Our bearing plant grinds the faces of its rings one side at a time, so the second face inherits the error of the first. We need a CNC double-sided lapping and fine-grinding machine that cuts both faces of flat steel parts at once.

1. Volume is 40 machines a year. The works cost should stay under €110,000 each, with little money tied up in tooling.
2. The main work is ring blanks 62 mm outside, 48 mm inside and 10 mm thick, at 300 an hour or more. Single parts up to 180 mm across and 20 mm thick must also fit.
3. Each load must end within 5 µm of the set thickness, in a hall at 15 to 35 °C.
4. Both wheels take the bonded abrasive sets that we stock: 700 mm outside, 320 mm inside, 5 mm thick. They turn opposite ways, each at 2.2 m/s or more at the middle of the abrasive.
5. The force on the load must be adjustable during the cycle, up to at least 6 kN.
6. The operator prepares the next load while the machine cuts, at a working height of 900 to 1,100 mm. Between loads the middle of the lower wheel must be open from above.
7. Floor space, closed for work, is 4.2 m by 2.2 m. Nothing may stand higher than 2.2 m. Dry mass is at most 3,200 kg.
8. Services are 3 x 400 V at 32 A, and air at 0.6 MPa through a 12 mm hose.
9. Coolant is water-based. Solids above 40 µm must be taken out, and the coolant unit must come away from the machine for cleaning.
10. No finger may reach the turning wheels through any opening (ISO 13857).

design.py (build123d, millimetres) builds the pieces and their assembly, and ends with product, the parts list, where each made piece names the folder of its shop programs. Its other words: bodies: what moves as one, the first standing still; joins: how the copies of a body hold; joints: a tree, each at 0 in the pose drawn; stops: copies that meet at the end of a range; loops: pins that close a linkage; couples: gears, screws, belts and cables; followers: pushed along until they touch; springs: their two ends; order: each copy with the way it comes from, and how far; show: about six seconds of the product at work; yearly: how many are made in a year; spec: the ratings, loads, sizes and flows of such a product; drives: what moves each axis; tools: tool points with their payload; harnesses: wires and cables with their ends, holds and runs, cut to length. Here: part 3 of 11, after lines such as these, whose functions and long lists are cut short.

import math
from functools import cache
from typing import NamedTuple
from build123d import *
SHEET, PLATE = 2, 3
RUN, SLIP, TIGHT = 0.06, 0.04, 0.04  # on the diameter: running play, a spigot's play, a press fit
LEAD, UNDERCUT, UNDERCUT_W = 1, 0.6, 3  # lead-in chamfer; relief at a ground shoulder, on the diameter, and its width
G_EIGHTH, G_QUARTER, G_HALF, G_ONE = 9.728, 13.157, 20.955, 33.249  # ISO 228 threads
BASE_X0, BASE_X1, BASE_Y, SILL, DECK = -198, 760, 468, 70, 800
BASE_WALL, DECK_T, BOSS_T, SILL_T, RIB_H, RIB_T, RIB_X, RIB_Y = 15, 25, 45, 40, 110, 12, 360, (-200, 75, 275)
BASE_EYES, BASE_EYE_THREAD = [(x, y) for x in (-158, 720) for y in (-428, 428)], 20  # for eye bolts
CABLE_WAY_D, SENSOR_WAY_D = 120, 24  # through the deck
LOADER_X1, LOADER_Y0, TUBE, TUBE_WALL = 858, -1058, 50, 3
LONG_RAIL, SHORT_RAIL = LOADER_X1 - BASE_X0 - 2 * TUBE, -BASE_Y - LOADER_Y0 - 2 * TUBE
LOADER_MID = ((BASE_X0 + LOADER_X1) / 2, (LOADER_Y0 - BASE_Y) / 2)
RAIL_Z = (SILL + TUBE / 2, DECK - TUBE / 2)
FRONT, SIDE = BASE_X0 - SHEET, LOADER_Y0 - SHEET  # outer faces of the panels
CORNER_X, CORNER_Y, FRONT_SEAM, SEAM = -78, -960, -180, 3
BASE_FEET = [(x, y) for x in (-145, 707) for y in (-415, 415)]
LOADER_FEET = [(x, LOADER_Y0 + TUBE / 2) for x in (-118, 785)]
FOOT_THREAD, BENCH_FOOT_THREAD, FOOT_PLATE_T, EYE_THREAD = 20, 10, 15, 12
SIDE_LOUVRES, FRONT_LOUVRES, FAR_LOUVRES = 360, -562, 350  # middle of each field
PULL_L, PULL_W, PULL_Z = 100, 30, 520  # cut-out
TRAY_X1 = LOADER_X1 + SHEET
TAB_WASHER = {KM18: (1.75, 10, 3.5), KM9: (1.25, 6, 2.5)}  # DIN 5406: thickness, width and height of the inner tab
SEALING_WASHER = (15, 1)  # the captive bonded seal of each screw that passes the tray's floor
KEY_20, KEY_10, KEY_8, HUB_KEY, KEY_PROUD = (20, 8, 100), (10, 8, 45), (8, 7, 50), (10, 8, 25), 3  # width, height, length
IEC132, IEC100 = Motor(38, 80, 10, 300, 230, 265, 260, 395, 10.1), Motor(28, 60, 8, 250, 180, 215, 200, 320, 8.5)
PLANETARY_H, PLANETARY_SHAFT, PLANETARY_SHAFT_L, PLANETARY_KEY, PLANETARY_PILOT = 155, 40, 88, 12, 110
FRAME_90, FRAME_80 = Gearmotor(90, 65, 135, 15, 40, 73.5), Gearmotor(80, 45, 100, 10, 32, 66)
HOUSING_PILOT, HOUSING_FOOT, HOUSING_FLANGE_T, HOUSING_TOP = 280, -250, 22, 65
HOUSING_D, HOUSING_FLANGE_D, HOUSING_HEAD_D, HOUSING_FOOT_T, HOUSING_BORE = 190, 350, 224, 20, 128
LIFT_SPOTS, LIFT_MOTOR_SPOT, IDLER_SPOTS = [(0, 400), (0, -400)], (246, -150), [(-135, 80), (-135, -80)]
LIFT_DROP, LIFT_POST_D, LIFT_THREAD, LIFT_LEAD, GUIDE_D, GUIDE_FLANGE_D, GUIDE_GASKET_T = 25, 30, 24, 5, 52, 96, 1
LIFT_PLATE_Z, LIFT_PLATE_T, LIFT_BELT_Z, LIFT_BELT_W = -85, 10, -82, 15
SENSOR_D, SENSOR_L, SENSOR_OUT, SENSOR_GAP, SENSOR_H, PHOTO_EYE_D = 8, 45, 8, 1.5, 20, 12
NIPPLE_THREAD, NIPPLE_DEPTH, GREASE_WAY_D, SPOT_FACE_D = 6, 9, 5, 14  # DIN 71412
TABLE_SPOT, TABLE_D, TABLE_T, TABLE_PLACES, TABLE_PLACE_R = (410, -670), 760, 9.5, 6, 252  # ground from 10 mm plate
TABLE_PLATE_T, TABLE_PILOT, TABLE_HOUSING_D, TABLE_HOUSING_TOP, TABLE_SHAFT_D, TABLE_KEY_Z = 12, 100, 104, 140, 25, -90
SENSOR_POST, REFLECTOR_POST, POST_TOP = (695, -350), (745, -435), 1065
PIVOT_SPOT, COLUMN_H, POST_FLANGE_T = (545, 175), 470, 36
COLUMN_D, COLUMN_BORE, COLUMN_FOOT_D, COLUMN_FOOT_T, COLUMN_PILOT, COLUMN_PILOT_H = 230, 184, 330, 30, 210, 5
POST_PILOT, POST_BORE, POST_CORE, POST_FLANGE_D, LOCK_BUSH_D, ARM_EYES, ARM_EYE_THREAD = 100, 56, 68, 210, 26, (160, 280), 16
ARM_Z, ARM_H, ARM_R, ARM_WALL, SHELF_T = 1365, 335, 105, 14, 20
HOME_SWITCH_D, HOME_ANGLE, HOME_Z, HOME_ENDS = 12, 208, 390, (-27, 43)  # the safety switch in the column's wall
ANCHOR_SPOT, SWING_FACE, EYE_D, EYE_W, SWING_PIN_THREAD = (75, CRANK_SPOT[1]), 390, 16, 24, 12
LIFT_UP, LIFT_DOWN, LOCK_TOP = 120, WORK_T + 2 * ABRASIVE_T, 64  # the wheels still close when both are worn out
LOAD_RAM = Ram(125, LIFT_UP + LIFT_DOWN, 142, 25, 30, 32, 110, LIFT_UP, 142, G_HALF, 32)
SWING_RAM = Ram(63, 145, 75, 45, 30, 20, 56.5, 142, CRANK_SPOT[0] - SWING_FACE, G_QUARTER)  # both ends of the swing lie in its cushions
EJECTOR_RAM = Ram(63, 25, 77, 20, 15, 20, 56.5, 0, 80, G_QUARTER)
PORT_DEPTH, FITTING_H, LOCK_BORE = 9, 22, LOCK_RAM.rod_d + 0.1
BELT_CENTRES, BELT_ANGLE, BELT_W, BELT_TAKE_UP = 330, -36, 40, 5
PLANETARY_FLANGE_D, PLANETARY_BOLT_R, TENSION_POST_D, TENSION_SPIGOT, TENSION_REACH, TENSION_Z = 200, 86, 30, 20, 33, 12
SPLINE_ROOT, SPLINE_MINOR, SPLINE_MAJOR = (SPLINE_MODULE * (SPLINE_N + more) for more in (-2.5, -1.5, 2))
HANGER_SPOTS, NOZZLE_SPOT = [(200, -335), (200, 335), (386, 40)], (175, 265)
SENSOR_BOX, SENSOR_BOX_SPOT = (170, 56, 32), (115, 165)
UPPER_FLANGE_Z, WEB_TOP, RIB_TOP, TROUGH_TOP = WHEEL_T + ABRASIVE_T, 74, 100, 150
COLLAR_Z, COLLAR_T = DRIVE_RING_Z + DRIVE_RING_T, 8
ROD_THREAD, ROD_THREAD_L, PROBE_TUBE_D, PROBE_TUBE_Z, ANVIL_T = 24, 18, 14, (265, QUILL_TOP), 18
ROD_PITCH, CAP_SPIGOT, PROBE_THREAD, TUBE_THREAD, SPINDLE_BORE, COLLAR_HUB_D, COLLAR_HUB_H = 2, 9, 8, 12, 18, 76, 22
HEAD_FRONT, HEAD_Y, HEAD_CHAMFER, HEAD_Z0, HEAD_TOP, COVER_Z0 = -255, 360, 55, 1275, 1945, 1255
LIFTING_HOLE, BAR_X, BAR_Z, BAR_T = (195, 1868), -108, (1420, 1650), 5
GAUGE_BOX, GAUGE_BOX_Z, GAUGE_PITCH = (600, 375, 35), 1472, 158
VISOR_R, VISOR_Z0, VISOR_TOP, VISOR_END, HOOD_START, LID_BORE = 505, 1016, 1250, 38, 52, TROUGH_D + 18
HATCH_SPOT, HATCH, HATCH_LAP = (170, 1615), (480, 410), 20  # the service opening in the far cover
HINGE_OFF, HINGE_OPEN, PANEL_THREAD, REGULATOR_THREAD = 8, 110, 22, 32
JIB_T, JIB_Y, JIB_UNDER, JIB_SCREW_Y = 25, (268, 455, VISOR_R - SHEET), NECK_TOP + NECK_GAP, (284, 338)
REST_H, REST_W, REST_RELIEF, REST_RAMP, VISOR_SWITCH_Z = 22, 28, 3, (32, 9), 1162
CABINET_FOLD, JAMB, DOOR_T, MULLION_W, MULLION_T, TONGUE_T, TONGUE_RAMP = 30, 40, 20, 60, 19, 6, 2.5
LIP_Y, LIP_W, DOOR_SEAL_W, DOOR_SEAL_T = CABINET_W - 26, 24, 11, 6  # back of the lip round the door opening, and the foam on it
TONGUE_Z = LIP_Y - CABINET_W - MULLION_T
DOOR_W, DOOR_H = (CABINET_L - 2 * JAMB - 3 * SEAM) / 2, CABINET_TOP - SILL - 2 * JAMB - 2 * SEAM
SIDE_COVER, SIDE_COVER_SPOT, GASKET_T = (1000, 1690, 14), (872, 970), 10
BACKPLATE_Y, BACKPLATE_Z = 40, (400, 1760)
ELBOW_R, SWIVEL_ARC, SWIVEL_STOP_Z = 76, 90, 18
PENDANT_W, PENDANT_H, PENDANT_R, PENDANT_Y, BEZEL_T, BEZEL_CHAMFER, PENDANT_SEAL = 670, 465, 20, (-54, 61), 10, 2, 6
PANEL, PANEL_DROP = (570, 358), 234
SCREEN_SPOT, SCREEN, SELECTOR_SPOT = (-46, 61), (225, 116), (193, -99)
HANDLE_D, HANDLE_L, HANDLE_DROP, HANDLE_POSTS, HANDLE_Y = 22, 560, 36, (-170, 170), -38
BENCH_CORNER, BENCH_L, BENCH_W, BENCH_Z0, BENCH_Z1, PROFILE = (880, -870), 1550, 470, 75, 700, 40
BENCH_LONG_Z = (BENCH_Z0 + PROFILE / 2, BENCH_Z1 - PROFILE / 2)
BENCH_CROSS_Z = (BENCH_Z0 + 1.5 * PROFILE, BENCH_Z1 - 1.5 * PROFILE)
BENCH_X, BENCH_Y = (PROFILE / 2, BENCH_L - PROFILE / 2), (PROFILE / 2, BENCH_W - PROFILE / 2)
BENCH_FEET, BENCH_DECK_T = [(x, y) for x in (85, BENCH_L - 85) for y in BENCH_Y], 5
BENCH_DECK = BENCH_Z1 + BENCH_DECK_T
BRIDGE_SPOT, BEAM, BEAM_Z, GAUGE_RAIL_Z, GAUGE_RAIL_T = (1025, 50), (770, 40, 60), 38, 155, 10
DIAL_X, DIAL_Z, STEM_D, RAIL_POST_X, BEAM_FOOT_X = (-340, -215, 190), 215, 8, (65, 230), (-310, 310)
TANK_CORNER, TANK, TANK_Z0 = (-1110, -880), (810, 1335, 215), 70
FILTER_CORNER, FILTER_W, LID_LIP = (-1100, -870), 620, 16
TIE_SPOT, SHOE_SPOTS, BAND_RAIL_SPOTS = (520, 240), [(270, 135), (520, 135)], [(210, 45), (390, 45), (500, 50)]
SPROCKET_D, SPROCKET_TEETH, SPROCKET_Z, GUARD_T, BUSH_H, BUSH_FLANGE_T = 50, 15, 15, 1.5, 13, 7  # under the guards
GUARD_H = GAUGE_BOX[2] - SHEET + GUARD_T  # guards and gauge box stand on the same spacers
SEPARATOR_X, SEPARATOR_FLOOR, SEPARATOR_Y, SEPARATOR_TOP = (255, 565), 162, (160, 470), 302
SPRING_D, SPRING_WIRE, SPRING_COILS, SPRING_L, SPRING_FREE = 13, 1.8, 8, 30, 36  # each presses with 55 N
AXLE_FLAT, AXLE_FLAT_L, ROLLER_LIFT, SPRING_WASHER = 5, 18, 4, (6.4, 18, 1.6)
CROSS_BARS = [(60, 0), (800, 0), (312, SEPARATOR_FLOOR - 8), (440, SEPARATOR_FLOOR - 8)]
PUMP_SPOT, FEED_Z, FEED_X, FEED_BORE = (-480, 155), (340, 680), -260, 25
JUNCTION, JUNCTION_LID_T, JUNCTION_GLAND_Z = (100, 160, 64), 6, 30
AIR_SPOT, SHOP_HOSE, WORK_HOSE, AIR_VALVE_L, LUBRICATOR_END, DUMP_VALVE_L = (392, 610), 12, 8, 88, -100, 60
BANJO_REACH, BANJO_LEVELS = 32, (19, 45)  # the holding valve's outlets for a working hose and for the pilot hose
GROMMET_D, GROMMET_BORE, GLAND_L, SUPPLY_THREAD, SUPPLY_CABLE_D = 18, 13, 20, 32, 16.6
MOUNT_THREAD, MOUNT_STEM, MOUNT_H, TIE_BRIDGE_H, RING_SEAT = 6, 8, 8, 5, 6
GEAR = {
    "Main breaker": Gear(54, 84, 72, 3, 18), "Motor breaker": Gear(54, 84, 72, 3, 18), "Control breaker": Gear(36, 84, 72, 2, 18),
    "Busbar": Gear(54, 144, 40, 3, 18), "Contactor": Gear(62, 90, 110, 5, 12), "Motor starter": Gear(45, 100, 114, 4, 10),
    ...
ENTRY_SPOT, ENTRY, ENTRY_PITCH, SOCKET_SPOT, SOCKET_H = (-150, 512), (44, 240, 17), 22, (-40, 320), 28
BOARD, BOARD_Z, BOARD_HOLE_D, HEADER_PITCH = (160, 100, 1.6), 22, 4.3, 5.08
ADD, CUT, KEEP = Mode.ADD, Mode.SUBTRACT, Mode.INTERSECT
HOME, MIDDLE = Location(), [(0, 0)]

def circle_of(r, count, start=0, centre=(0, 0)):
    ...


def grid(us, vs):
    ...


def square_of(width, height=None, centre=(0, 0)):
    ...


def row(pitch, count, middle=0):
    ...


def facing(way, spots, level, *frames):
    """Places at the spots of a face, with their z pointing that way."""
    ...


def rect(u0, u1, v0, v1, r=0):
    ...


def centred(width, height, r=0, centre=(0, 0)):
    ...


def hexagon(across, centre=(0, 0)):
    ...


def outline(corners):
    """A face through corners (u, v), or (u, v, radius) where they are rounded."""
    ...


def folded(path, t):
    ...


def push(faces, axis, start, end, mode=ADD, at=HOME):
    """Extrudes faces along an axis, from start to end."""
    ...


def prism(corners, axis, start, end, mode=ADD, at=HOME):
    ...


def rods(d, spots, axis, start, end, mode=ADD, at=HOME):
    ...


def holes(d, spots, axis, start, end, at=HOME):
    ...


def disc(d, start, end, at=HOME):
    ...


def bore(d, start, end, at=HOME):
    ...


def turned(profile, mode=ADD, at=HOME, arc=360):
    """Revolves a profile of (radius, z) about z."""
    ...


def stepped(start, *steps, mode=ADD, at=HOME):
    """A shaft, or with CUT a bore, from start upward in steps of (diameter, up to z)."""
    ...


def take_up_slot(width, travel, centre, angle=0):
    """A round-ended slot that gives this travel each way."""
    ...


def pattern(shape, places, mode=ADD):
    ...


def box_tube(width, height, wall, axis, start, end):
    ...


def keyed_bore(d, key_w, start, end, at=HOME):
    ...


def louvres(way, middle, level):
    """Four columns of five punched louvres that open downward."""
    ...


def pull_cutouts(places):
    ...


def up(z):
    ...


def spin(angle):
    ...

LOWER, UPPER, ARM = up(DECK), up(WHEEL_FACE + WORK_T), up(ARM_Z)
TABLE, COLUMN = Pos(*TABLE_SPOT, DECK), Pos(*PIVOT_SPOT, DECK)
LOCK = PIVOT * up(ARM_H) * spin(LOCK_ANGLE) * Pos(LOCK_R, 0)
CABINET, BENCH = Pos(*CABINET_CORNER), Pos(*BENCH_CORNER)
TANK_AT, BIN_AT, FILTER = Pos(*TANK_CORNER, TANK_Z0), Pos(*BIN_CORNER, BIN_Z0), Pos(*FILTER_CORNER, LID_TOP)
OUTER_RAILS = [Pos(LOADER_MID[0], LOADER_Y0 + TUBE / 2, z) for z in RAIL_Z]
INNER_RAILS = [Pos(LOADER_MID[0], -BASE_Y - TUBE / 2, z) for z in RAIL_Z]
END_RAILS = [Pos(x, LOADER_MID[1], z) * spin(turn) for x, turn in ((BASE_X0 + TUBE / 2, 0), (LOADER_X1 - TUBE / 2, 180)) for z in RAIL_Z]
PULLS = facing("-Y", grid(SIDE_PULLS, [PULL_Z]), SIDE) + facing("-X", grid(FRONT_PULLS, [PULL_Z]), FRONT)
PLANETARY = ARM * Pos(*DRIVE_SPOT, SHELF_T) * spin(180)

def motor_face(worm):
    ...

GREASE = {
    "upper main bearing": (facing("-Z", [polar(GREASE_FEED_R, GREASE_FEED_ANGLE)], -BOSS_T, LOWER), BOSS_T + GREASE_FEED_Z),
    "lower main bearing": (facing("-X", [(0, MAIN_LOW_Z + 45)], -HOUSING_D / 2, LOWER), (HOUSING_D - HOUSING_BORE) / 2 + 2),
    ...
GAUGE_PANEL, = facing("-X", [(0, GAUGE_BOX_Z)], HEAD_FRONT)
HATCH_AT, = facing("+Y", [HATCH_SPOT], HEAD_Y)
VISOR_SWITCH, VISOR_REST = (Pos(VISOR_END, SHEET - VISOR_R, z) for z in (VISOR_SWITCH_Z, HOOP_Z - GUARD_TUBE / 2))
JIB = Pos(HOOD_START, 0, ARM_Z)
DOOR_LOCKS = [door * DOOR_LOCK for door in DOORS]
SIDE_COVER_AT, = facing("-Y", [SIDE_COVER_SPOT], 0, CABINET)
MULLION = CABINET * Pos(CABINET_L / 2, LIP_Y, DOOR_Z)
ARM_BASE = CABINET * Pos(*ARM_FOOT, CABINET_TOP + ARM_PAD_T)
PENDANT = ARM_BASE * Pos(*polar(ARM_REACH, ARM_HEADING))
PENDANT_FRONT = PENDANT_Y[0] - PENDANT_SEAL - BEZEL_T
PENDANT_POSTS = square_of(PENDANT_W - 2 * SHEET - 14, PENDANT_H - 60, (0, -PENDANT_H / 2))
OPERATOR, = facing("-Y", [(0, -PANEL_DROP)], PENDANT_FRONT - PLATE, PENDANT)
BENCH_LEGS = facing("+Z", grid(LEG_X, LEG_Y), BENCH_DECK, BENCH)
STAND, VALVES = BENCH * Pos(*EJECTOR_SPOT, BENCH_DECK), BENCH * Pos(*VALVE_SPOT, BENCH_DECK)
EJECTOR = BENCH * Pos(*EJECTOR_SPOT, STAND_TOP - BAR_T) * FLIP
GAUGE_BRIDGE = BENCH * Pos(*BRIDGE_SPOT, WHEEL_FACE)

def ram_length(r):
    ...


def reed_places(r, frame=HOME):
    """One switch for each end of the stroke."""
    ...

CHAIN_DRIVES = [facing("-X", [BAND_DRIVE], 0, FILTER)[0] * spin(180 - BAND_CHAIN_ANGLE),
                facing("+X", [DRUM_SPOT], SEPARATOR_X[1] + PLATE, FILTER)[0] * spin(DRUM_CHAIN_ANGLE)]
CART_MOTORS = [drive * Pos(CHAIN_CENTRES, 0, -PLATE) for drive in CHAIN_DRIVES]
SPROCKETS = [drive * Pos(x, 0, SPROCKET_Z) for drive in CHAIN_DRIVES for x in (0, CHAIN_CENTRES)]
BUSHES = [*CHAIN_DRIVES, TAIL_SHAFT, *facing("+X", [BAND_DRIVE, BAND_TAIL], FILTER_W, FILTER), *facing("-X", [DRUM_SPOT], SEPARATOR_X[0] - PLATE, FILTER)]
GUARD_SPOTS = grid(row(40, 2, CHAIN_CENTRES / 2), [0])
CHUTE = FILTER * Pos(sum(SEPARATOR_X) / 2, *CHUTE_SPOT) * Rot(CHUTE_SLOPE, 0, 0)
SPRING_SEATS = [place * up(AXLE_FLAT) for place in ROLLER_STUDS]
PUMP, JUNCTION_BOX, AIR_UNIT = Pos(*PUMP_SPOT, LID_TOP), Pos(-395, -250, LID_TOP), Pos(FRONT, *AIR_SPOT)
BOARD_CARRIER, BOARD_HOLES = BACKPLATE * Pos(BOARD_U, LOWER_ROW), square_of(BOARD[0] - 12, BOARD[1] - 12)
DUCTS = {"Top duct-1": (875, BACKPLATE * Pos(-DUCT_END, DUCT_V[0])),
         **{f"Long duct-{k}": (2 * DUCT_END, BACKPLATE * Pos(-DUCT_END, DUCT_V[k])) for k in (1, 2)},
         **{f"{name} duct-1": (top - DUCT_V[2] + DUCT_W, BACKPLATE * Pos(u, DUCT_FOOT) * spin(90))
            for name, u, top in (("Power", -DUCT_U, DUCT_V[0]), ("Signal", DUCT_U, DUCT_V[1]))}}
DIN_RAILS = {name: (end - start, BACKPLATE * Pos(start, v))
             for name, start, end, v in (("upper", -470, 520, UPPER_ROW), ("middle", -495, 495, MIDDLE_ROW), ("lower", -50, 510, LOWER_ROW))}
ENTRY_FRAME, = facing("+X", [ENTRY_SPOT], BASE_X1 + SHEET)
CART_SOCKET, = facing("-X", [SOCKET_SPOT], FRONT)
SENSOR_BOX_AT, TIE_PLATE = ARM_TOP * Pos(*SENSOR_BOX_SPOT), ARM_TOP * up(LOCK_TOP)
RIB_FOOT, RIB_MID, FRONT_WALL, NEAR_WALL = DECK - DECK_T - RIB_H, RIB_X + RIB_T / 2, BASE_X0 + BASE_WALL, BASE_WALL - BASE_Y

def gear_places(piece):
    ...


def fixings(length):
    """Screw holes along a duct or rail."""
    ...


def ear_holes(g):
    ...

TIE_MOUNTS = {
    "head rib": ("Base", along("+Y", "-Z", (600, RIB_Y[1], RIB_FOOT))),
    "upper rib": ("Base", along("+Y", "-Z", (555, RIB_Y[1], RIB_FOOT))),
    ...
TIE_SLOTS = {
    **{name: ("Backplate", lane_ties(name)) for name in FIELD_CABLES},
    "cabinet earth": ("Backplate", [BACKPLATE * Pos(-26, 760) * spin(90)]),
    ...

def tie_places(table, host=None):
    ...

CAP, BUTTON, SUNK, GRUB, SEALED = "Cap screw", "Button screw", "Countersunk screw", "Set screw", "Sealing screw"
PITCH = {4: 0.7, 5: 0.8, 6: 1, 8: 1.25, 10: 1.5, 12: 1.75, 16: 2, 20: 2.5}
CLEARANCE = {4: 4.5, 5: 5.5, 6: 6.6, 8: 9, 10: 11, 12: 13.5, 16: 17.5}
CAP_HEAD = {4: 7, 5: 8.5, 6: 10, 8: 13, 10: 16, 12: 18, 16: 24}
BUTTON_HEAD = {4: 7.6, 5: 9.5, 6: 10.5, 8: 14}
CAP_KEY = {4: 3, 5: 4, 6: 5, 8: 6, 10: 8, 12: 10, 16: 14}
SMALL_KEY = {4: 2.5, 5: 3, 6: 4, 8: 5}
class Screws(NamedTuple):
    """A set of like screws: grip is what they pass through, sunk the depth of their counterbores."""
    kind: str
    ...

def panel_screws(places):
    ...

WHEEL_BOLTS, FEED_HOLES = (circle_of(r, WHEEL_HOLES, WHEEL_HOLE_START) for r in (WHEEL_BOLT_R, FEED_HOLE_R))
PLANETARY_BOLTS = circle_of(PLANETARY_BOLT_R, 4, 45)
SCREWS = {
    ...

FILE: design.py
    "drive collar": Screws(GRUB, 8, 16, 0, facing("+X", [(0, COLLAR_Z + (COLLAR_T + COLLAR_HUB_H) / 2)], SPLINE_MAJOR / 2 + 16, UPPER)),
    "upper wheel": Screws(CAP, 12, 40, 22, facing("+Z", WHEEL_BOLTS, UPPER_FLANGE_Z + 22, UPPER), WEB_TOP - UPPER_FLANGE_Z - 22),
    "coolant ring": panel_screws(facing("+Z", circle_of(285, 4), RIB_TOP + SHEET, UPPER)),
    "cover bars": Screws(CAP, 8, 20, BAR_T, facing("-X", grid((-28, 28), BAR_Z), BAR_X - BAR_T)),
    "near cover": panel_screws(facing("-Y", grid([BAR_X - 40], BAR_Z) + [(300, ARM_Z + SHELF_T / 2)], -HEAD_Y)),
    "far cover": panel_screws(facing("+Y", grid([BAR_X - 40], BAR_Z) + [(160, ARM_Z + SHELF_T / 2)], HEAD_Y)),
    "hatch": Screws(BUTTON, 5, 10, SHEET, facing("+Z", square_of(HATCH[0] - 4 * HATCH_LAP, HATCH[1] + HATCH_LAP), SHEET, HATCH_AT)),
    "gauge box": Screws(BUTTON, 5, 40, GAUGE_BOX[2], facing("+Z", square_of(GAUGE_BOX[0] - 40, GAUGE_BOX[1] - 36), GAUGE_BOX[2], GAUGE_PANEL)),
    "hood": Screws(CAP, 8, 130, ARM_Z - VISOR_TOP + SHEET, facing("-Z", HANGER_SPOTS, VISOR_TOP - SHEET)),
    "jib": Screws(CAP, 12, 40, SHELF_T, facing("+Z", grid([JIB_T / 2], JIB_SCREW_Y), SHELF_T, JIB)),
    "visor rest": Screws(BUTTON, 5, 16, SHEET, facing("-Y", grid((24, 42), [-REST_H / 2]), -SHEET, VISOR_REST)),
    "visor switch": Screws(BUTTON, 4, 8, SHEET, facing("-Y", grid((24, 42), [0]), -SHEET, VISOR_SWITCH)),
    "visor magnet": Screws(BUTTON, 4, 8, SHEET, facing("-Y", grid((-28, -10), [0]), -SHEET, VISOR_SWITCH)),
    "cabinet": Screws(CAP, 8, 20, SHEET, facing("+X", grid((-295, 370), (160, 700)), BASE_X1 + SHEET)),
    "side cover": Screws(BUTTON, 5, 16, SHEET + GASKET_T, facing("-Z", grid(row(440, 3), row(SIDE_COVER[1] - 28, 2)), -SHEET, SIDE_COVER_AT)),
    "lock tongues": Screws(BUTTON, 5, 10, TONGUE_T, facing("-Z", MIDDLE, TONGUE_Z - TONGUE_T, *DOOR_LOCKS)),
    "backplate": Screws(CAP, 8, 20, PLATE, facing("+Y", grid((140, 1250), (440, 1730)), BACKPLATE_Y + PLATE, CABINET)),
    **{piece.lower(): Screws(BUTTON, 5, 10, 4, facing("+Z", ear_holes(GEAR[piece]), 4, *gear_places(piece))) for piece in ("Inverter", "Transformer")},
    "din rails": Screws(BUTTON, 5, 10, 1, [place for length, start in DIN_RAILS.values() for place in facing("+Z", fixings(length), 1, start)]),
    "ducts": Screws(BUTTON, 5, 10, SHEET, [place for length, start in DUCTS.values() for place in facing("+Z", fixings(length), SHEET, start)]),
    "board": Screws(BUTTON, 4, 8, BOARD[2], facing("+Z", BOARD_HOLES, BOARD_Z + BOARD[2], BOARD_CARRIER)),
    "entry frame": Screws(BUTTON, 5, 10, 5, facing("+Z", grid([0], row(ENTRY[1] - 16, 2)), 5, ENTRY_FRAME)),
    "mullion": Screws(BUTTON, 5, 10, PLATE, facing("+Y", grid((-18, 18), [LIP_W - 7 - SEAM - DOOR_H / 2]), PLATE, MULLION)),
    "mullion head": Screws(BUTTON, 5, 10, SHEET, facing("+Y", grid((-18, 18), [DOOR_H / 2 + SEAM + 7 - LIP_W]), SHEET, MULLION)),
    "base earth": Screws(BUTTON, 6, 12, 0, facing("-Z", [(540, RIB_Y[0])], RIB_FOOT)),
    "cart socket": Screws(BUTTON, 4, 8, 4, facing("+Z", square_of(83, 32), 4, CART_SOCKET)),  # size 10B
    "sensor box": Screws(BUTTON, 4, 8, PLATE, facing("+Z", grid((-60, 60), [SENSOR_BOX[1] / 2 + 7]), PLATE, SENSOR_BOX_AT)),
    "tie plate": Screws(BUTTON, 5, 10, PLATE, facing("+Z", grid((52, 74), [-14]), LOCK_TOP + PLATE, LOCK)),
    "arm swivel": Screws(CAP, 6, 16, 8, facing("+Z", circle_of(46, 4, 45), 8, ARM_BASE)),
    "pendant swivel": Screws(CAP, 6, 16, 8 + SHEET, facing("+Z", circle_of(46, 4, 45), 8, PENDANT)),
    "swivel stops": Screws(GRUB, 8, 16, 0, facing("+X", [(0, SWIVEL_STOP_Z)], 39, ARM_BASE, PENDANT)),
    "bezel": Screws(BUTTON, 5, 16, BEZEL_T, facing("-Y", PENDANT_POSTS, PENDANT_FRONT, PENDANT)),
    "pendant back": Screws(BUTTON, 5, 10, PLATE, facing("+Y", PENDANT_POSTS, PENDANT_Y[1] + PENDANT_SEAL + PLATE, PENDANT)),
    "operator panel": Screws(BUTTON, 4, 8, PLATE, facing("+Z", square_of(PANEL[0] - 16, PANEL[1] - 16), 0, OPERATOR)),
    "touch screen": Screws(BUTTON, 4, 8, PLATE, facing("-Z", square_of(258, 120, SCREEN_SPOT), -PLATE, OPERATOR)),
    "handle": panel_screws(facing("+Z", grid(HANDLE_POSTS, [HANDLE_Y]), SHEET - PENDANT_H, PENDANT)),
    "bench rails": Screws(BUTTON, 8, 60, PROFILE, facing("-X", grid(BENCH_Y, BENCH_LONG_Z), 0, BENCH) + facing("+X", grid(BENCH_Y, BENCH_LONG_Z), BENCH_L, BENCH)),
    "bench ends": Screws(BUTTON, 8, 60, PROFILE, facing("-Y", grid(BENCH_X, BENCH_CROSS_Z), 0, BENCH) + facing("+Y", grid(BENCH_X, BENCH_CROSS_Z), BENCH_W, BENCH)),
    "bench deck": Screws(CAP, 8, 30, BENCH_DECK_T, facing("+Z", grid(row(660, 3, BENCH_L / 2), BENCH_Y), BENCH_DECK, BENCH)),
    "bench legs": Screws(CAP, 8, 20, BENCH_DECK_T, facing("-Z", MIDDLE, -BENCH_DECK_T, *BENCH_LEGS)),
    "ejector stand": Screws(CAP, 8, 20, BAR_T, facing("+Z", square_of(300, 70), BAR_T, STAND)),
    "ejector": Screws(CAP, 8, 20, BAR_T, facing("-Z", square_of(EJECTOR_RAM.bolts), -BAR_T, EJECTOR)),
    "valve block": Screws(CAP, 6, 16, 10, facing("+Z", grid((-68, 68), [0]), 10, VALVES), 10),
    "beam feet": Screws(CAP, 8, 40, 28, facing("-Z", grid(BEAM_FOOT_X, [0]), BEAM_Z - 28, GAUGE_BRIDGE), BEAM_Z - 28),
    "gauge rail": Screws(CAP, 6, 80, 67, facing("+Z", grid((-278, -85, *RAIL_POST_X), [0]), GAUGE_RAIL_Z + GAUGE_RAIL_T, GAUGE_BRIDGE)),
    "dial stems": Screws(GRUB, 5, 12, 0, facing("+Y", grid(DIAL_X, [GAUGE_RAIL_Z + GAUGE_RAIL_T / 2]), 16, GAUGE_BRIDGE)),
    "tank lid": Screws(BUTTON, 5, 10, PLATE, facing("+Z", grid([16], (920, 1290)) + grid([TANK[0] - 16], (50, 670, 1290)), TANK[2] + PLATE, TANK_AT)),
    "pump": Screws(CAP, 6, 16, 10, facing("+Z", circle_of(78, 4, 45), 10, PUMP)),
    "filter": Screws(BUTTON, 6, 12, PLATE, facing("-Z", grid((120, FILTER_W - 120), [y for y, z in CROSS_BARS[:2]]), -PLATE, FILTER)),
    "separator": Screws(BUTTON, 6, 12, SHEET, facing("+Z", grid(row(240, 2, sum(SEPARATOR_X) / 2), [y for y, z in CROSS_BARS[2:]]), SEPARATOR_FLOOR + SHEET, FILTER)),
    "bushes": Screws(BUTTON, 5, 10, BUSH_FLANGE_T, facing("+Z", grid([0], (-26, 26)), BUSH_FLANGE_T, *BUSHES)),
    "cart motors": Screws(BUTTON, 5, 10, PLATE, facing("+Z", square_of(FRAME_80.bolts), PLATE, *CART_MOTORS)),
    "sprockets": Screws(GRUB, 5, 12, 0, facing("+X", [(0, 4.5)], FRAME_80.shaft_d / 2 + 11, *SPROCKETS)),
    "chain guards": Screws(BUTTON, 5, 40, GUARD_H, facing("+Z", GUARD_SPOTS, GUARD_H, *CHAIN_DRIVES)),
    "filter sides": Screws(BUTTON, 6, 12, PLATE, [place for way, x in (("-X", 0), ("+X", FILTER_W))
                                                  for place in facing(way, [TIE_SPOT, *SHOE_SPOTS, *BAND_RAIL_SPOTS], x, FILTER)]),
    "junction box": Screws(BUTTON, 5, 10, 4, facing("+Z", grid((-58, 58), [0]), 4, JUNCTION_BOX)),
    "junction lid": Screws(BUTTON, 5, 16, JUNCTION_LID_T, facing("+Z", grid(row(JUNCTION[0] - 14, 2), [0]), JUNCTION[2] + JUNCTION_LID_T, JUNCTION_BOX)),
    "scraper": Screws(BUTTON, 5, 10, SHEET, facing("+Z", grid((-90, 90), [-30]), SHEET, CHUTE)),
    "roller studs": Screws(CAP, 6, 80, 64 + SPRING_WASHER[2], facing("+Z", MIDDLE, SPRING_L + SPRING_WASHER[2], *SPRING_SEATS)),
}


def screw_places(piece):
    return [place for screws in SCREWS.values() if screws.piece == piece for place in screws.places]


def drill(profile, places, frame):
    """Cuts a hole of that profile at those places that meet the piece, which stands at frame."""
    tool = Solid.revolve(Plane.XZ * outline(profile), 360, Axis.Z)
    pattern(tool, [frame.inverse() * place for place in places], CUT)


def clearance(frame, *names):
    """Clearance holes, with their counterbores or countersinks, for these sets of screws."""
    for s in map(SCREWS.get, names):
        r, head = CLEARANCE[s.d] / 2, CAP_HEAD[s.d] / 2 + (0.5 if s.d < 8 else 1)
        if s.kind == SUNK:
            mouth = [(r, r - 1.12 * s.d), (1.12 * s.d, 0), (0, 0)]
        elif s.sunk:
            mouth = [(r, 0), (head, 0), (head, s.sunk), (0, s.sunk)]
        else:
            mouth = [(r, 0), (0, 0)]
        drill([(0, -s.grip), (r, -s.grip), *mouth], s.places, frame)


def tapped(frame, *names, through=0):
    """Tapped holes for these sets of screws, three pitches deeper than they reach, or through a plate of that thickness."""
    for s in map(SCREWS.get, names):
        beyond = 1 if s.kind == GRUB else 3 * PITCH[s.d]
        drill(rect(0, s.d / 2, -max(s.length + beyond, s.grip + through), -s.grip), s.places, frame)


def grease_ways(frame, *names):
    """Spot face, thread and way for these grease nipples."""
    way, nipple, face = GREASE_WAY_D / 2, NIPPLE_THREAD / 2, SPOT_FACE_D / 2
    for places, depth in map(GREASE.get, names):
        drill([(0, -depth), (way, -depth), (way, -NIPPLE_DEPTH), (nipple, -NIPPLE_DEPTH), (nipple, 0), (face, 0), (face, 3), (0, 3)], places, frame)


def tie_slots(frame, host, t):
    """A pair of slots for each cable tie on this piece."""
    for place in tie_places(TIE_SLOTS, host):
        push([outline(centred(8, 5, 1, (0, y))) for y in (-6, 6)], "Z", -t, 0, CUT, frame.inverse() * place)


def mount_holes(frame, places, depth):
    drill(rect(0, MOUNT_THREAD / 2, -depth, 0), places, frame)


def grommet_holes(frame, places, t=SHEET):
    drill(rect(0, GROMMET_D / 2, -t, 0), places, frame)

def make_screw(kind, d, length):
    with BuildPart() as part:
        tip = [(0, -length), (d / 2 - 0.5, -length), (d / 2, 0.5 - length)]
        if kind == CAP:
            r, top, key = CAP_HEAD[d] / 2, d, CAP_KEY[d]
            turned([*tip, (d / 2, 0), (r, 0), (r, 0.9 * d), (0.88 * r, top), (0, top)])
        elif kind == SEALED:
            (seal, t), r = SEALING_WASHER, CAP_HEAD[d] / 2
            top, key = d + t, CAP_KEY[d]
            turned([*tip, (d / 2, 0), (seal / 2, 0), (seal / 2, t), (r, t), (r, top - 0.1 * d), (0.88 * r, top), (0, top)])
        elif kind == BUTTON:
            r, top, key = BUTTON_HEAD[d] / 2, 0.55 * d, SMALL_KEY[d]
            turned([*tip, (d / 2, 0), (r, 0), (r, 0.1 * d), (0.8 * r, 0.35 * d), (0.48 * r, top), (0, top)])
        elif kind == SUNK:
            top, key = 0, SMALL_KEY[d]
            turned([*tip, (d / 2, -0.62 * d), (1.12 * d, 0), (0, 0)])
        else:
            top, key = 0, d / 2
            turned([*tip, (d / 2, 0), (0, 0)])
        prism(hexagon(key), "Z", top - 0.45 * d, top, CUT)
    return part.part


def screws_of(kind, d, length):
    return placed(make_screw(kind, d, length), screw_places(f"{kind} M{d}x{length}"))


def placed(piece, places):
    return [place * piece for place in places]


# ---------------------------------------------------------------- standard parts
def make_sleeve(inside, outside, length):
    """Any plain ring: a seal, spacer, washer, spring or length of tube."""
    with BuildPart() as part:
        turned(rect(inside / 2, outside / 2, 0, length))
    return part.part


def race_d(bearing):
    return bearing[0] + 0.32 * (bearing[1] - bearing[0])


def make_bush(inside, outside, length, lead=0.5):
    with BuildPart() as part:
        turned(rect(inside / 2, outside / 2, 0, length))
        chamfer(part.edges().filter_by(GeomType.CIRCLE), lead)
    return part.part


def make_inner_ring(bearing):
    return make_bush(bearing[0], race_d(bearing), bearing[2], LEAD)


def make_outer_ring(bearing):
    return make_bush(race_d(bearing) + 0.6, bearing[1], bearing[2], LEAD)


def make_shaft_nut(nut):
    """Slotted nut, DIN 981; its narrow face lies on z = 0."""
    thread, outside, width = nut
    with BuildPart() as part:
        turned([(thread / 2, 0), ((thread + outside) / 4 - 0.5, 0), (outside / 2, 3), (outside / 2, width), (thread / 2, width)])
        for angle in range(0, 360, 90):
            prism(rect(outside / 2 - 3, outside, -3.5, 3.5), "Z", 0, width, CUT, spin(angle))
    return part.part


def make_locking_nut(nut):
    """A slotted nut with a nylon ring, which keeps its setting."""
    thread, outside, width = nut
    with BuildPart() as part:
        add(make_shaft_nut(nut))
        turned([(thread / 2, width), (outside / 2 - 4, width), (outside / 2 - 4, width + 2, 1.5), (thread / 2, width + 2)])
    return part.part


def make_tab_washer(nut):
    """One of its outer tabs is bent up into a slot of the nut."""
    (thread, outside, _), (t, width, height) = nut, TAB_WASHER[nut]
    with BuildPart() as part:
        disc(outside - 9, 0, t)
        push([spin(angle) * outline(rect(thread / 2, outside / 2, -3, 3)) for angle in range(0, 360, 40)], "Z", 0, t)
        bore(thread + 0.2, 0, t)
        prism(rect(thread / 2 - height, thread / 2 + 1, -width / 2, width / 2), "Z", 0, t)
        prism(rect(outside / 2 - t, outside / 2, -3, 3), "Z", t, t + 7)
    return part.part


def on_washers(nut, places):
    return [place * up(TAB_WASHER[nut][0]) for place in places]


def make_o_ring(ring):
    with BuildPart() as part:
        Torus(sum(ring) / 2, ring[1] / 2)
    return part.part


def make_grease_nipple():
    with BuildPart() as part:
        turned([(0, -5.5), (NIPPLE_THREAD / 2, -5.5), (NIPPLE_THREAD / 2, 3), (2.2, 5.5), (3.25, 7.5), (3.25, 8.5), (2, 10), (0, 10)])
        prism(hexagon(7), "Z", 0, 3)
    return part.part


def make_eye_bolt():
    with BuildPart() as part:
        stepped(-27, (ARM_EYE_THREAD, 0), (35, 12))
        with Locations(Pos(0, 0, 32) * Rot(90, 0, 0)):
            Torus(24.5, 7)
    return part.part


def make_fitting(port, hose):
    """Straight push-in fitting for an air hose."""
    with BuildPart() as part:
        stepped(2 - PORT_DEPTH, (port, 0), (port + 3, 5), (hose + 6, FITTING_H - 3), (hose + 2, FITTING_H - 1.5), (hose + 6, FITTING_H))
        stepped(-PORT_DEPTH, (hose - 3, 6), (hose, FITTING_H), mode=CUT)
        if hose == SHOP_HOSE:  # a sleeve stiffens the hose's end
            stepped(0, (hose - 3, 6), (hose - 4, FITTING_H))
            stepped(0, (hose - 5, FITTING_H), mode=CUT)
    return part.part


def make_holding_valve():
    """Meters the air out of both ports of the load cylinder, and shuts them as soon as the pilot hose is vented."""
    pilot, top = BANJO_LEVELS[1], BANJO_LEVELS[1] + 10
    with BuildPart() as part:
        for banjo in ram_ports(LOAD_RAM):
            stepped(2 - PORT_DEPTH, (G_HALF, 0), (23, top), (6, top + 3), (14, top + 8), at=banjo)
            prism(hexagon(24), "Z", 0, 6, at=banjo)
            bore(10, -PORT_DEPTH, 24, banjo)
        rods(8, [(LOAD_RAM.port_x, LOAD_RAM.side / 2 + pilot)], "Z", *[banjo.position.Z for banjo in BANJOS])
        for outlet in BANJO_PORTS.values():
            disc(WORK_HOSE + 6, 8 - BANJO_REACH, 0, outlet)
            stepped(-BANJO_REACH, (WORK_HOSE - 2, -16), (WORK_HOSE, 0), mode=CUT, at=outlet)
    return part.part


def make_blanking_plug(port):
    with BuildPart() as part:
        stepped(2 - PORT_DEPTH, (port, 0), (round(port) + 4, 4))
        prism(hexagon(round(port / 2.1)), "Z", -2, 4, CUT)
    return part.part


def make_grommet(t):
    r = GROMMET_D / 2
    with BuildPart() as part:
        turned([(GROMMET_BORE / 2, -t - 3, 1), (r, -t - 3), (r + 0.8, -t), (r, -t), (r, 0), (r + 3, 0), (r + 3, 3, 2), (GROMMET_BORE / 2, 3, 2)])
    return part.part


def gland(d, at=HOME, length=GLAND_L):
    """The outside of a cable gland."""
    prism(hexagon(d + 1), "Z", 0, length / 4, at=at)
    turned([(0, 0), (d / 2, 0), (d / 2, length, d / 6), (0, length)], at=at)


def make_gland(thread, cable_d):
    with BuildPart() as part:
        disc(thread, -10, 0)
        gland(thread + 3)
        bore(cable_d, -10, GLAND_L)
    return part.part


def make_tie_mount():
    with BuildPart() as part:
        disc(MOUNT_THREAD, -MOUNT_STEM, 0)
        prism(centred(14, 12, 2), "Z", 0, MOUNT_H)
        prism(rect(-3, 3, 3, MOUNT_H - 2), "Y", -6, 6, CUT)
    return part.part


def make_tie_bridge():
    with BuildPart() as part:
        prism(folded([(-22, 0), (-8, 0), (-5, TIE_BRIDGE_H - 1.5), (5, TIE_BRIDGE_H - 1.5), (8, 0), (22, 0)], 1.5), "Y", -6, 6)
    return part.part


def make_earth_stud():
    """A ring terminal lies between its collar and its nut."""
    with BuildPart() as part:
        stepped(0, (24, 1), (MOUNT_THREAD, RING_SEAT + 12))
        prism(hexagon(12), "Z", 0, RING_SEAT)
        prism(hexagon(10), "Z", RING_SEAT + 1.5, RING_SEAT + 7.5)
    return part.part


def make_proximity_switch():
    """Its tail is an M8 socket."""
    with BuildPart() as part:
        stepped(SENSOR_OUT - SENSOR_L, (SENSOR_D - 1.2, SENSOR_OUT - SENSOR_L + 8), (SENSOR_D, SENSOR_OUT))
        prism(hexagon(13), "Z", 0, 4)
    return part.part


def make_photo_eye():
    with BuildPart() as part:
        stepped(-22, (PHOTO_EYE_D, 0), (PHOTO_EYE_D - 2, 5))
        prism(hexagon(17), "Z", 0, 4)
    return part.part


def make_home_switch():
    """Sees the hood's back only while the head, and with it the guard, stands over the lower wheel."""
    with BuildPart() as part:
        disc(HOME_SWITCH_D, *HOME_ENDS)
        prism(hexagon(17), "Z", 0, 4)
    return part.part


def make_nut(thread, across, height):
    with BuildPart() as part:
        prism(hexagon(across), "Z", 0, height)
        bore(thread, 0, height)
    return part.part


def make_key(key):
    width, height, length = key
    with BuildPart() as part:
        prism(centred(width, length, width / 2), "X", 0, height)
    return part.part


def make_dowel(d, length):
    with BuildPart() as part:
        disc(d, 0, length)
        chamfer(part.edges().filter_by(GeomType.CIRCLE), d / 10)
    return part.part


def make_foot(pad_d, thread, top):
    with BuildPart() as part:
        turned([(0, 0), (pad_d / 2, 0, 3), (pad_d / 2, 20, 6), (thread, 30), (0, 30)])
        prism(hexagon(1.5 * thread), "Z", 30, 30 + 0.7 * thread)
        disc(thread, 30, top)
    return part.part


def snap_body(width, height, r, depth, t=SHEET):
    """The body of a fitting that is pushed through a sheet, with a barb behind it."""
    prism(centred(width, height, r), "Z", -depth, 0)
    prism([(-height / 2 - 0.6, -t), (height / 2 + 0.6, -t), (height / 2 - 1, -t - 5), (1 - height / 2, -t - 5)], "X", -width / 8, width / 8)


def make_pull():
    with BuildPart() as part:
        prism(centred(PULL_L + 12, PULL_W + 12, 5), "Z", 0, 3)
        snap_body(PULL_L, PULL_W, 3, 20)
        prism(centred(PULL_L - 4, PULL_W - 4, 2), "Z", -18, 3, CUT)
        prism(rect(2 - PULL_L / 2, PULL_L / 2 - 2, 5, PULL_W / 2), "Z", 0, 3)
    return part.part


def make_plug(width, height):
    with BuildPart() as part:
        prism(centred(width + 6, height + 6, height / 2 + 3), "Z", 0, 2)
        snap_body(width, height, height / 2, 8)
        prism(centred(width - 4, height - 4, height / 2 - 2), "Z", -8, 0, CUT)
    return part.part


def make_hinge_leaf(moving):
    """Weld-on butt hinge, 60 long; both leaves lie on y = -HINGE_OFF. The moving knuckle's nose meets the fixed leaf when it is open."""
    side = -1 if moving else 1
    with BuildPart() as part:
        prism(rect(side * 8, side * 34, -HINGE_OFF, 4 - HINGE_OFF), "Z", -30, 30)
        for start, end in [(-14.9, 14.9)] if moving else [(-30, -15), (15, 30)]:
            prism(rect(0, side * 10, -HINGE_OFF, 4 - HINGE_OFF), "Z", start, end)
            disc(14, start, end)
        if moving:
            prism(rect(0, 14, 4 - HINGE_OFF, 2), "Z", -14.9, 14.9, at=spin(HINGE_OPEN))
            bore(7.1, -30, 30)
        else:
            disc(7, -30, 30)
    return part.part


# ---------------------------------------------------------------- bought drives
def motor_gland(m):
    return Pos(m.body_d / 2 + 28, 0, 195)


def motor_terminals(m):
    return facing("+Z", grid([0], row(18, 4)), -90, motor_gland(m))


def make_motor_case(m):
    with BuildPart() as part:
        stepped(-4, (m.spigot_d, 0), (m.flange_d, 14), (m.bolt_d - 50, 65), (m.body_d - 36, m.length - 100))
        push([spin(15 * k) * outline(rect(0.4 * m.body_d - 2, m.body_d / 2, -2, 2)) for k in range(24)], "Z", 65, m.length - 100)
        turned([(0, m.length - 100), (m.body_d / 2 + 1, m.length - 100), (m.body_d / 2 + 1, m.length, 25), (0, m.length)])
        prism(centred(110, 110, 10, (0, 140)), "X", 0, m.body_d / 2 + 55)
        prism(rect(-51, 51, -90, -4, 6), "X", -24, 24, CUT, motor_gland(m))
        gland(24, motor_gland(m))
        bore(m.cable_d, -4, GLAND_L, motor_gland(m))
        stepped(-4, (m.shaft_d + 0.1, 80), (m.body_d / 2 + 1, m.length - 120), (m.shaft_d + 0.1, m.length - 60), mode=CUT)
        holes(CLEARANCE[12], circle_of(m.bolt_d / 2, 4, 45), "Z", 0, 14)
    return part.part


def make_motor_shaft(m):
    with BuildPart() as part:
        stepped(-m.shaft_l, (m.shaft_d, 80.1), (m.body_d / 2, m.length - 120.1), (m.shaft_d, m.length - 61))
        prism(rect(-m.key_w / 2, m.key_w / 2, 5 - m.shaft_l, -8, m.key_w / 2), "X", 0, m.shaft_d / 2 + KEY_PROUD)
    return part.part


def motor_flange(m, at):
    """A reducer's bell and flange for an IEC motor."""
    turned([(0, -55), (m.shaft_d + 15, -55), (m.shaft_d + 35, -20), (m.flange_d / 2, -20), (m.flange_d / 2, 0),
            (m.spigot_d / 2, 0), (m.spigot_d / 2, -5), (0, -5)], at=at)


def worm_wheel_d(w):
    return 2 * abs(w.offset) - w.worm_d - 0.1


def make_worm_case(w, frame, *screws):
    with BuildPart() as part:
        prism(centred(2 * w.half, 2 * w.half, 0.6 * w.half), "Z", -w.width, 0)
        disc(2.3 * w.worm_d, -w.reach - w.half, -50, motor_face(w))
        motor_flange(w.motor, motor_face(w))
        stepped(-w.width, (w.bore + 25.1, -w.width / 2 - 25.1), (worm_wheel_d(w) + 6, 25.1 - w.width / 2), (w.bore + 25.1, 0), mode=CUT)
        bore(w.worm_d + 0.1, 19.9 - w.reach - w.half, 0, motor_face(w))
        tapped(frame, *screws)
    return part.part


def make_worm_wheel(w):
    with BuildPart() as part:
        stepped(-w.width + 1, (w.bore + 25, -w.width / 2 - 25), (worm_wheel_d(w), 25 - w.width / 2), (w.bore + 25, -1))
        keyed_bore(w.bore, w.key_w, -w.width, 0)
    return part.part


def make_worm(w):
    with BuildPart() as part:
        disc(w.worm_d, 20 - w.reach - w.half, -5)
        keyed_bore(w.motor.shaft_d, w.motor.key_w, -w.motor.shaft_l, 0)
    return part.part


def make_planetary_case():
    with BuildPart() as part:
        stepped(-8, (PLANETARY_PILOT, 0), (PLANETARY_FLANGE_D, 15), (144, PLANETARY_H - 30))
        motor_flange(IEC132, up(PLANETARY_H))
        stepped(-8, (50.1, 19.9), (100.2, 64.1), (56.1, PLANETARY_H), mode=CUT)
        tapped(PLANETARY, "upper motor")
        push([outline(take_up_slot(CLEARANCE[10], BELT_TAKE_UP, spot, BELT_ANGLE)) for spot in PLANETARY_BOLTS], "Z", 0, 15, CUT)
    return part.part


def make_planetary_output():
    with BuildPart() as part:
        stepped(-PLANETARY_SHAFT_L, (PLANETARY_SHAFT, 50 - PLANETARY_SHAFT_L), (50, 20), (100, 64))
        prism(centred(PLANETARY_KEY, 42, PLANETARY_KEY / 2, (0, 25 - PLANETARY_SHAFT_L)), "X", 10, PLANETARY_SHAFT / 2 + KEY_PROUD)
        tapped(PLANETARY, "drive pulley")
    return part.part


def make_planetary_input():
    with BuildPart() as part:
        disc(56, 64.1 - PLANETARY_H, -5)
        keyed_bore(IEC132.shaft_d, IEC132.key_w, -IEC132.shaft_l, 0)
    return part.part


def make_gearhead(g, frame, screws):
    with BuildPart() as part:
        prism(centred(g.side, g.side, 6), "Z", -g.head, 0)
        stepped(5 - g.head, (40.2, -15), (g.shaft_d + 0.1, 0), mode=CUT)
        tapped(frame, screws)
    return part.part


def motor_lead(g):
    return facing("+Y", [(g.side / 2 + 6, -g.head - 35)], 30)[0]


def make_small_motor(g):
    with BuildPart() as part:
        prism(centred(g.side, g.side, 6), "Z", -g.head - 10, -g.head)
        turned([(0, -g.head - g.motor), (g.side / 2 - 1, -g.head - g.motor, 10), (g.side / 2 - 1, -g.head - 10), (0, -g.head - 10)])
        prism(centred(36, 40, 4, (0, -g.head - 35)), "X", 0, g.side / 2 + 14)
        gland(11, motor_lead(g) * up(-12), 12)
    return part.part


def make_gearmotor(g, frame, screws):
    with BuildPart() as part:
        add(make_gearhead(g, frame, screws))
        add(make_small_motor(g))
    return part.part


def shaft_flat(d, start, end):
    prism(rect(d / 2 - 1, d, -d, d), "Z", start, end, CUT)


def make_gearhead_shaft(g):
    with BuildPart() as part:
        stepped(5.1 - g.head, (40, -15.1), (g.shaft_d, g.shaft_l))
        shaft_flat(g.shaft_d, 10, g.shaft_l)
    return part.part


def ram_ports(r, *frames):
    return facing("+Y", grid([r.port_x], (r.cap / 2, ram_length(r) - r.cap / 2)), r.side / 2, *frames)


def make_reed_switch():
    """Its ear is screwed to the end cap; its body lies on the barrel."""
    with BuildPart() as part:
        prism([(-5, 0), (8, 0), (8, -2), (24, -2), (24, 6), (8, 6), (8, PLATE), (-5, PLATE)], "X", -4.5, 4.5)
        bore(CLEARANCE[4], 0, PLATE)
    return part.part


def ram_barrel(r):
    length, inlet = ram_length(r), min(r.side / 2 - PORT_DEPTH, 0.35 * r.bore)
    prism(centred(r.side - 4, r.side - 4, r.side / 6), "Z", 0, length)
    push([outline(centred(10, 5, 0, (r.side / 2, y))) for y in (-10, 10)], "Z", 0, length, CUT)
    for start in (0, length - r.cap):
        prism(centred(r.side, r.side, r.side / 12), "Z", start, start + r.cap)
    stepped(0, (r.rod_d + RUN, r.cap), (r.bore, length - r.cap), mode=CUT)
    for port in ram_ports(r):
        stepped(inlet - 3 - r.side / 2, (6, -PORT_DEPTH), (r.port, 0), mode=CUT, at=port)
    holes(4, [(r.port_x, inlet)], "Z", r.cap / 2, length - r.cap / 2)
    for place in reed_places(r):
        bore(4, -7, 0, place)


def ram_rod(r):
    piston_z = r.cap + r.stroke - r.out
    stepped(-r.reach, (r.rod_d, piston_z), (r.bore - RUN, piston_z + r.piston))


def make_cylinder(r, frame, screws):
    with BuildPart() as part:
        ram_barrel(r)
        tapped(frame, screws)
    return part.part


def make_cylinder_rod(r, thread=0):
    with BuildPart() as part:
        ram_rod(r)
        if thread:
            disc(thread, -r.reach - ROD_THREAD_L, -r.reach)
        chamfer(part.edges().sort_by(Axis.Z)[0], 1)
    return part.part


def make_swing_cylinder():
    """An oil check runs with its piston; two needle valves in the bypass set 15 degrees a second each way."""
    eye = [(0, SWING_FACE - ANCHOR_SPOT[0])]
    with BuildPart() as part:
        ram_barrel(SWING_RAM)
        prism(rect(-SWING_RAM.side / 2 - 18, 4 - SWING_RAM.side / 2, -14, 14, 3), "Z", 130, ram_length(SWING_RAM))
        rods(12, grid([-SWING_RAM.side / 2 - 9], (160, 200)), "Y", 14, 32)
        prism(rect(-18, 18, ram_length(SWING_RAM) - 20, eye[0][1] + 18, 18), "Y", -EYE_W / 2, EYE_W / 2)
        holes(EYE_D + RUN, eye, "Y", -EYE_W, EYE_W)
    return part.part


def make_swing_rod():
    eye = [(0, -SWING_RAM.reach)]
    with BuildPart() as part:
        ram_rod(SWING_RAM)
        rods(40, eye, "Y", -EYE_W / 2, EYE_W / 2)
        holes(EYE_D + RUN, eye, "Y", -EYE_W, EYE_W)
    return part.part


def make_shoulder_screw():
    with BuildPart() as part:
        stepped(-18, (12, 0), (EYE_D, 25), (24, 36))
        prism(hexagon(8), "Z", 30, 36, CUT)
    return part.part


# ---------------------------------------------------------------- base, loader frame and panels
def spots_of(*names):
    return [(place.position.X, place.position.Y) for name in names for place in SCREWS[name].places]


PLATE_BOSS_D, LIFT_BOSS_D = 28, 120


def base_casting(stock=0):
    """Ribbed iron box, open below, with a window in each wall"""
    x0, x1, y = BASE_X0 + BASE_WALL, BASE_X1 - BASE_WALL, BASE_Y - BASE_WALL
    ceiling, bosses = DECK - DECK_T, DECK - BOSS_T
    with BuildPart(mode=Mode.PRIVATE) as room:
        prism(rect(x0, x1, -y, y, 20), "Z", SILL + SILL_T, ceiling)
        fillet(room.edges().filter_by(Plane.XY), 8)
    prism(rect(BASE_X0, BASE_X1, -BASE_Y, BASE_Y, 12), "Z", SILL, DECK + stock)
    add(room.part, mode=CUT)
    prism(rect(x0 + 19, x1 - 19, 19 - y, y - 19, 20), "Z", SILL, SILL + SILL_T, CUT)
    for spot in BASE_FEET:
        prism(centred(96, 96, 16, spot), "Z", SILL, SILL + SILL_T)
    # Bosses and ribs under the deck
    rods(HOUSING_FLANGE_D, MIDDLE + [PIVOT_SPOT], "Z", bosses, ceiling)
    rods(LIFT_BOSS_D, LIFT_SPOTS, "Z", bosses, ceiling)
    push([outline(centred(60, 60, 16, spot)) for spot in BASE_EYES], "Z", bosses, ceiling)
    rods(PLATE_BOSS_D, spots_of("nut plates", "lift motor plate"), "Z", DECK + LIFT_PLATE_Z - stock, ceiling)
    prism(rect(x0, x1, -y, 19 - y), "Z", bosses, ceiling)
    prism(rect(RIB_X, RIB_X + RIB_T, -y, y), "Z", ceiling - RIB_H, ceiling)
    for rib_y in RIB_Y:
        prism(rect(RIB_X, x1, rib_y - RIB_T / 2, rib_y + RIB_T / 2), "Z", ceiling - RIB_H, ceiling)
    # Windows
    prism(rect(40, 660, 130, 640, 40), "Y", y, BASE_Y, CUT)
    prism(rect(0, 600, 180, 620, 40), "Y", -BASE_Y, -y, CUT)
    prism(rect(-430, 250, 190, 635, 40), "X", BASE_X0, x0, CUT)
    prism(rect(-270, 330, 130, 630, 40), "X", x1, BASE_X1, CUT)
    holes(CABLE_WAY_D, [PIVOT_SPOT], "Z", bosses, DECK + stock)


BASE_SCREWS = ("base earth", "loader frame", "louvre panel", "front panel", "far panel", "air unit", "tray", "housing", "lift guides", "nut plates", "lift motor plate",
               "column", "cabinet")


def make_base():
    bosses = DECK - BOSS_T
    with BuildPart() as part:
        base_casting()
        bore(HOUSING_PILOT, bosses, DECK)
        holes(COLUMN_PILOT, [PIVOT_SPOT], "Z", DECK - COLUMN_PILOT_H - 1, DECK)
        holes(GUIDE_D, LIFT_SPOTS, "Z", bosses, DECK)
        holes(SENSOR_WAY_D, [SENSOR_POST], "Z", bosses, DECK)
        holes(12, IDLER_SPOTS, "Z", bosses, bosses + 25)
        holes(BASE_EYE_THREAD, BASE_EYES, "Z", bosses, DECK)
        holes(FOOT_THREAD, BASE_FEET, "Z", SILL, SILL + SILL_T)
        holes(G_ONE, [(PUMP_SPOT[1], FEED_Z[1])], "X", BASE_X0, BASE_X0 + BASE_WALL)
        tapped(HOME, *BASE_SCREWS)
        mount_holes(HOME, tie_places(TIE_MOUNTS, "Base"), BASE_WALL)
    return part.part


def make_frame_post():
    with BuildPart() as part:
        box_tube(TUBE, TUBE, TUBE_WALL, "Z", 0, DECK - SILL)
    return part.part


def make_long_rail():
    """One drilling serves outside, for feet and panels, and inside, against the base."""
    with BuildPart() as part:
        box_tube(TUBE, TUBE, TUBE_WALL, "X", -LONG_RAIL / 2, LONG_RAIL / 2)
        holes(FOOT_THREAD + 2, [(x - LOADER_MID[0], 0) for x, y in LOADER_FEET], "Z", -TUBE / 2, 0)
        tapped(OUTER_RAILS[0], "corner cover", "side panel")
        clearance(INNER_RAILS[0], "loader frame")
    return part.part


def make_end_rail():
    with BuildPart() as part:
        box_tube(TUBE, TUBE, TUBE_WALL, "Y", -SHORT_RAIL / 2, SHORT_RAIL / 2)
        tapped(END_RAILS[0], "corner cover", "louvre panel")
    return part.part


def make_table_plate():
    with BuildPart() as part:
        prism(centred(220, SHORT_RAIL, 0, (0, LOADER_MID[1] - TABLE_SPOT[1])), "Z", -TABLE_PLATE_T, 0)
        bore(TABLE_PILOT, -TABLE_PLATE_T, 0)
        tapped(TABLE, "table housing", "table drive")
    return part.part


def make_foot_plate():
    with BuildPart() as part:
        prism(centred(80, 44, 3), "Z", -FOOT_PLATE_T, 0)
        bore(FOOT_THREAD, -FOOT_PLATE_T, 0)
    return part.part


def make_corner_cover():
    with BuildPart() as part:
        prism(folded([(FRONT, CORNER_Y), (FRONT, SIDE), (CORNER_X, SIDE)], SHEET), "Z", SILL - 18, DECK)
        clearance(HOME, "corner cover")
    return part.part


def rail_notches(plan):
    """Takes a panel's inward fold away where the rails pass."""
    for z in RAIL_Z:
        prism(plan, "Z", z - TUBE / 2 - 5, z + TUBE / 2 + 5, CUT)


def make_side_panel():
    edge = CORNER_X + SEAM
    with BuildPart() as part:
        prism(folded([(edge, SIDE + 20), (edge, SIDE), (TRAY_X1, SIDE), (TRAY_X1, SIDE + 20)], SHEET), "Z", SILL, DECK)
        rail_notches(rect(edge, edge + 3 * SHEET, SIDE, SIDE + 20))
        louvres("-Y", SIDE_LOUVRES, SIDE)
        pull_cutouts(PULLS[:2])
        clearance(HOME, "side panel")
    return part.part
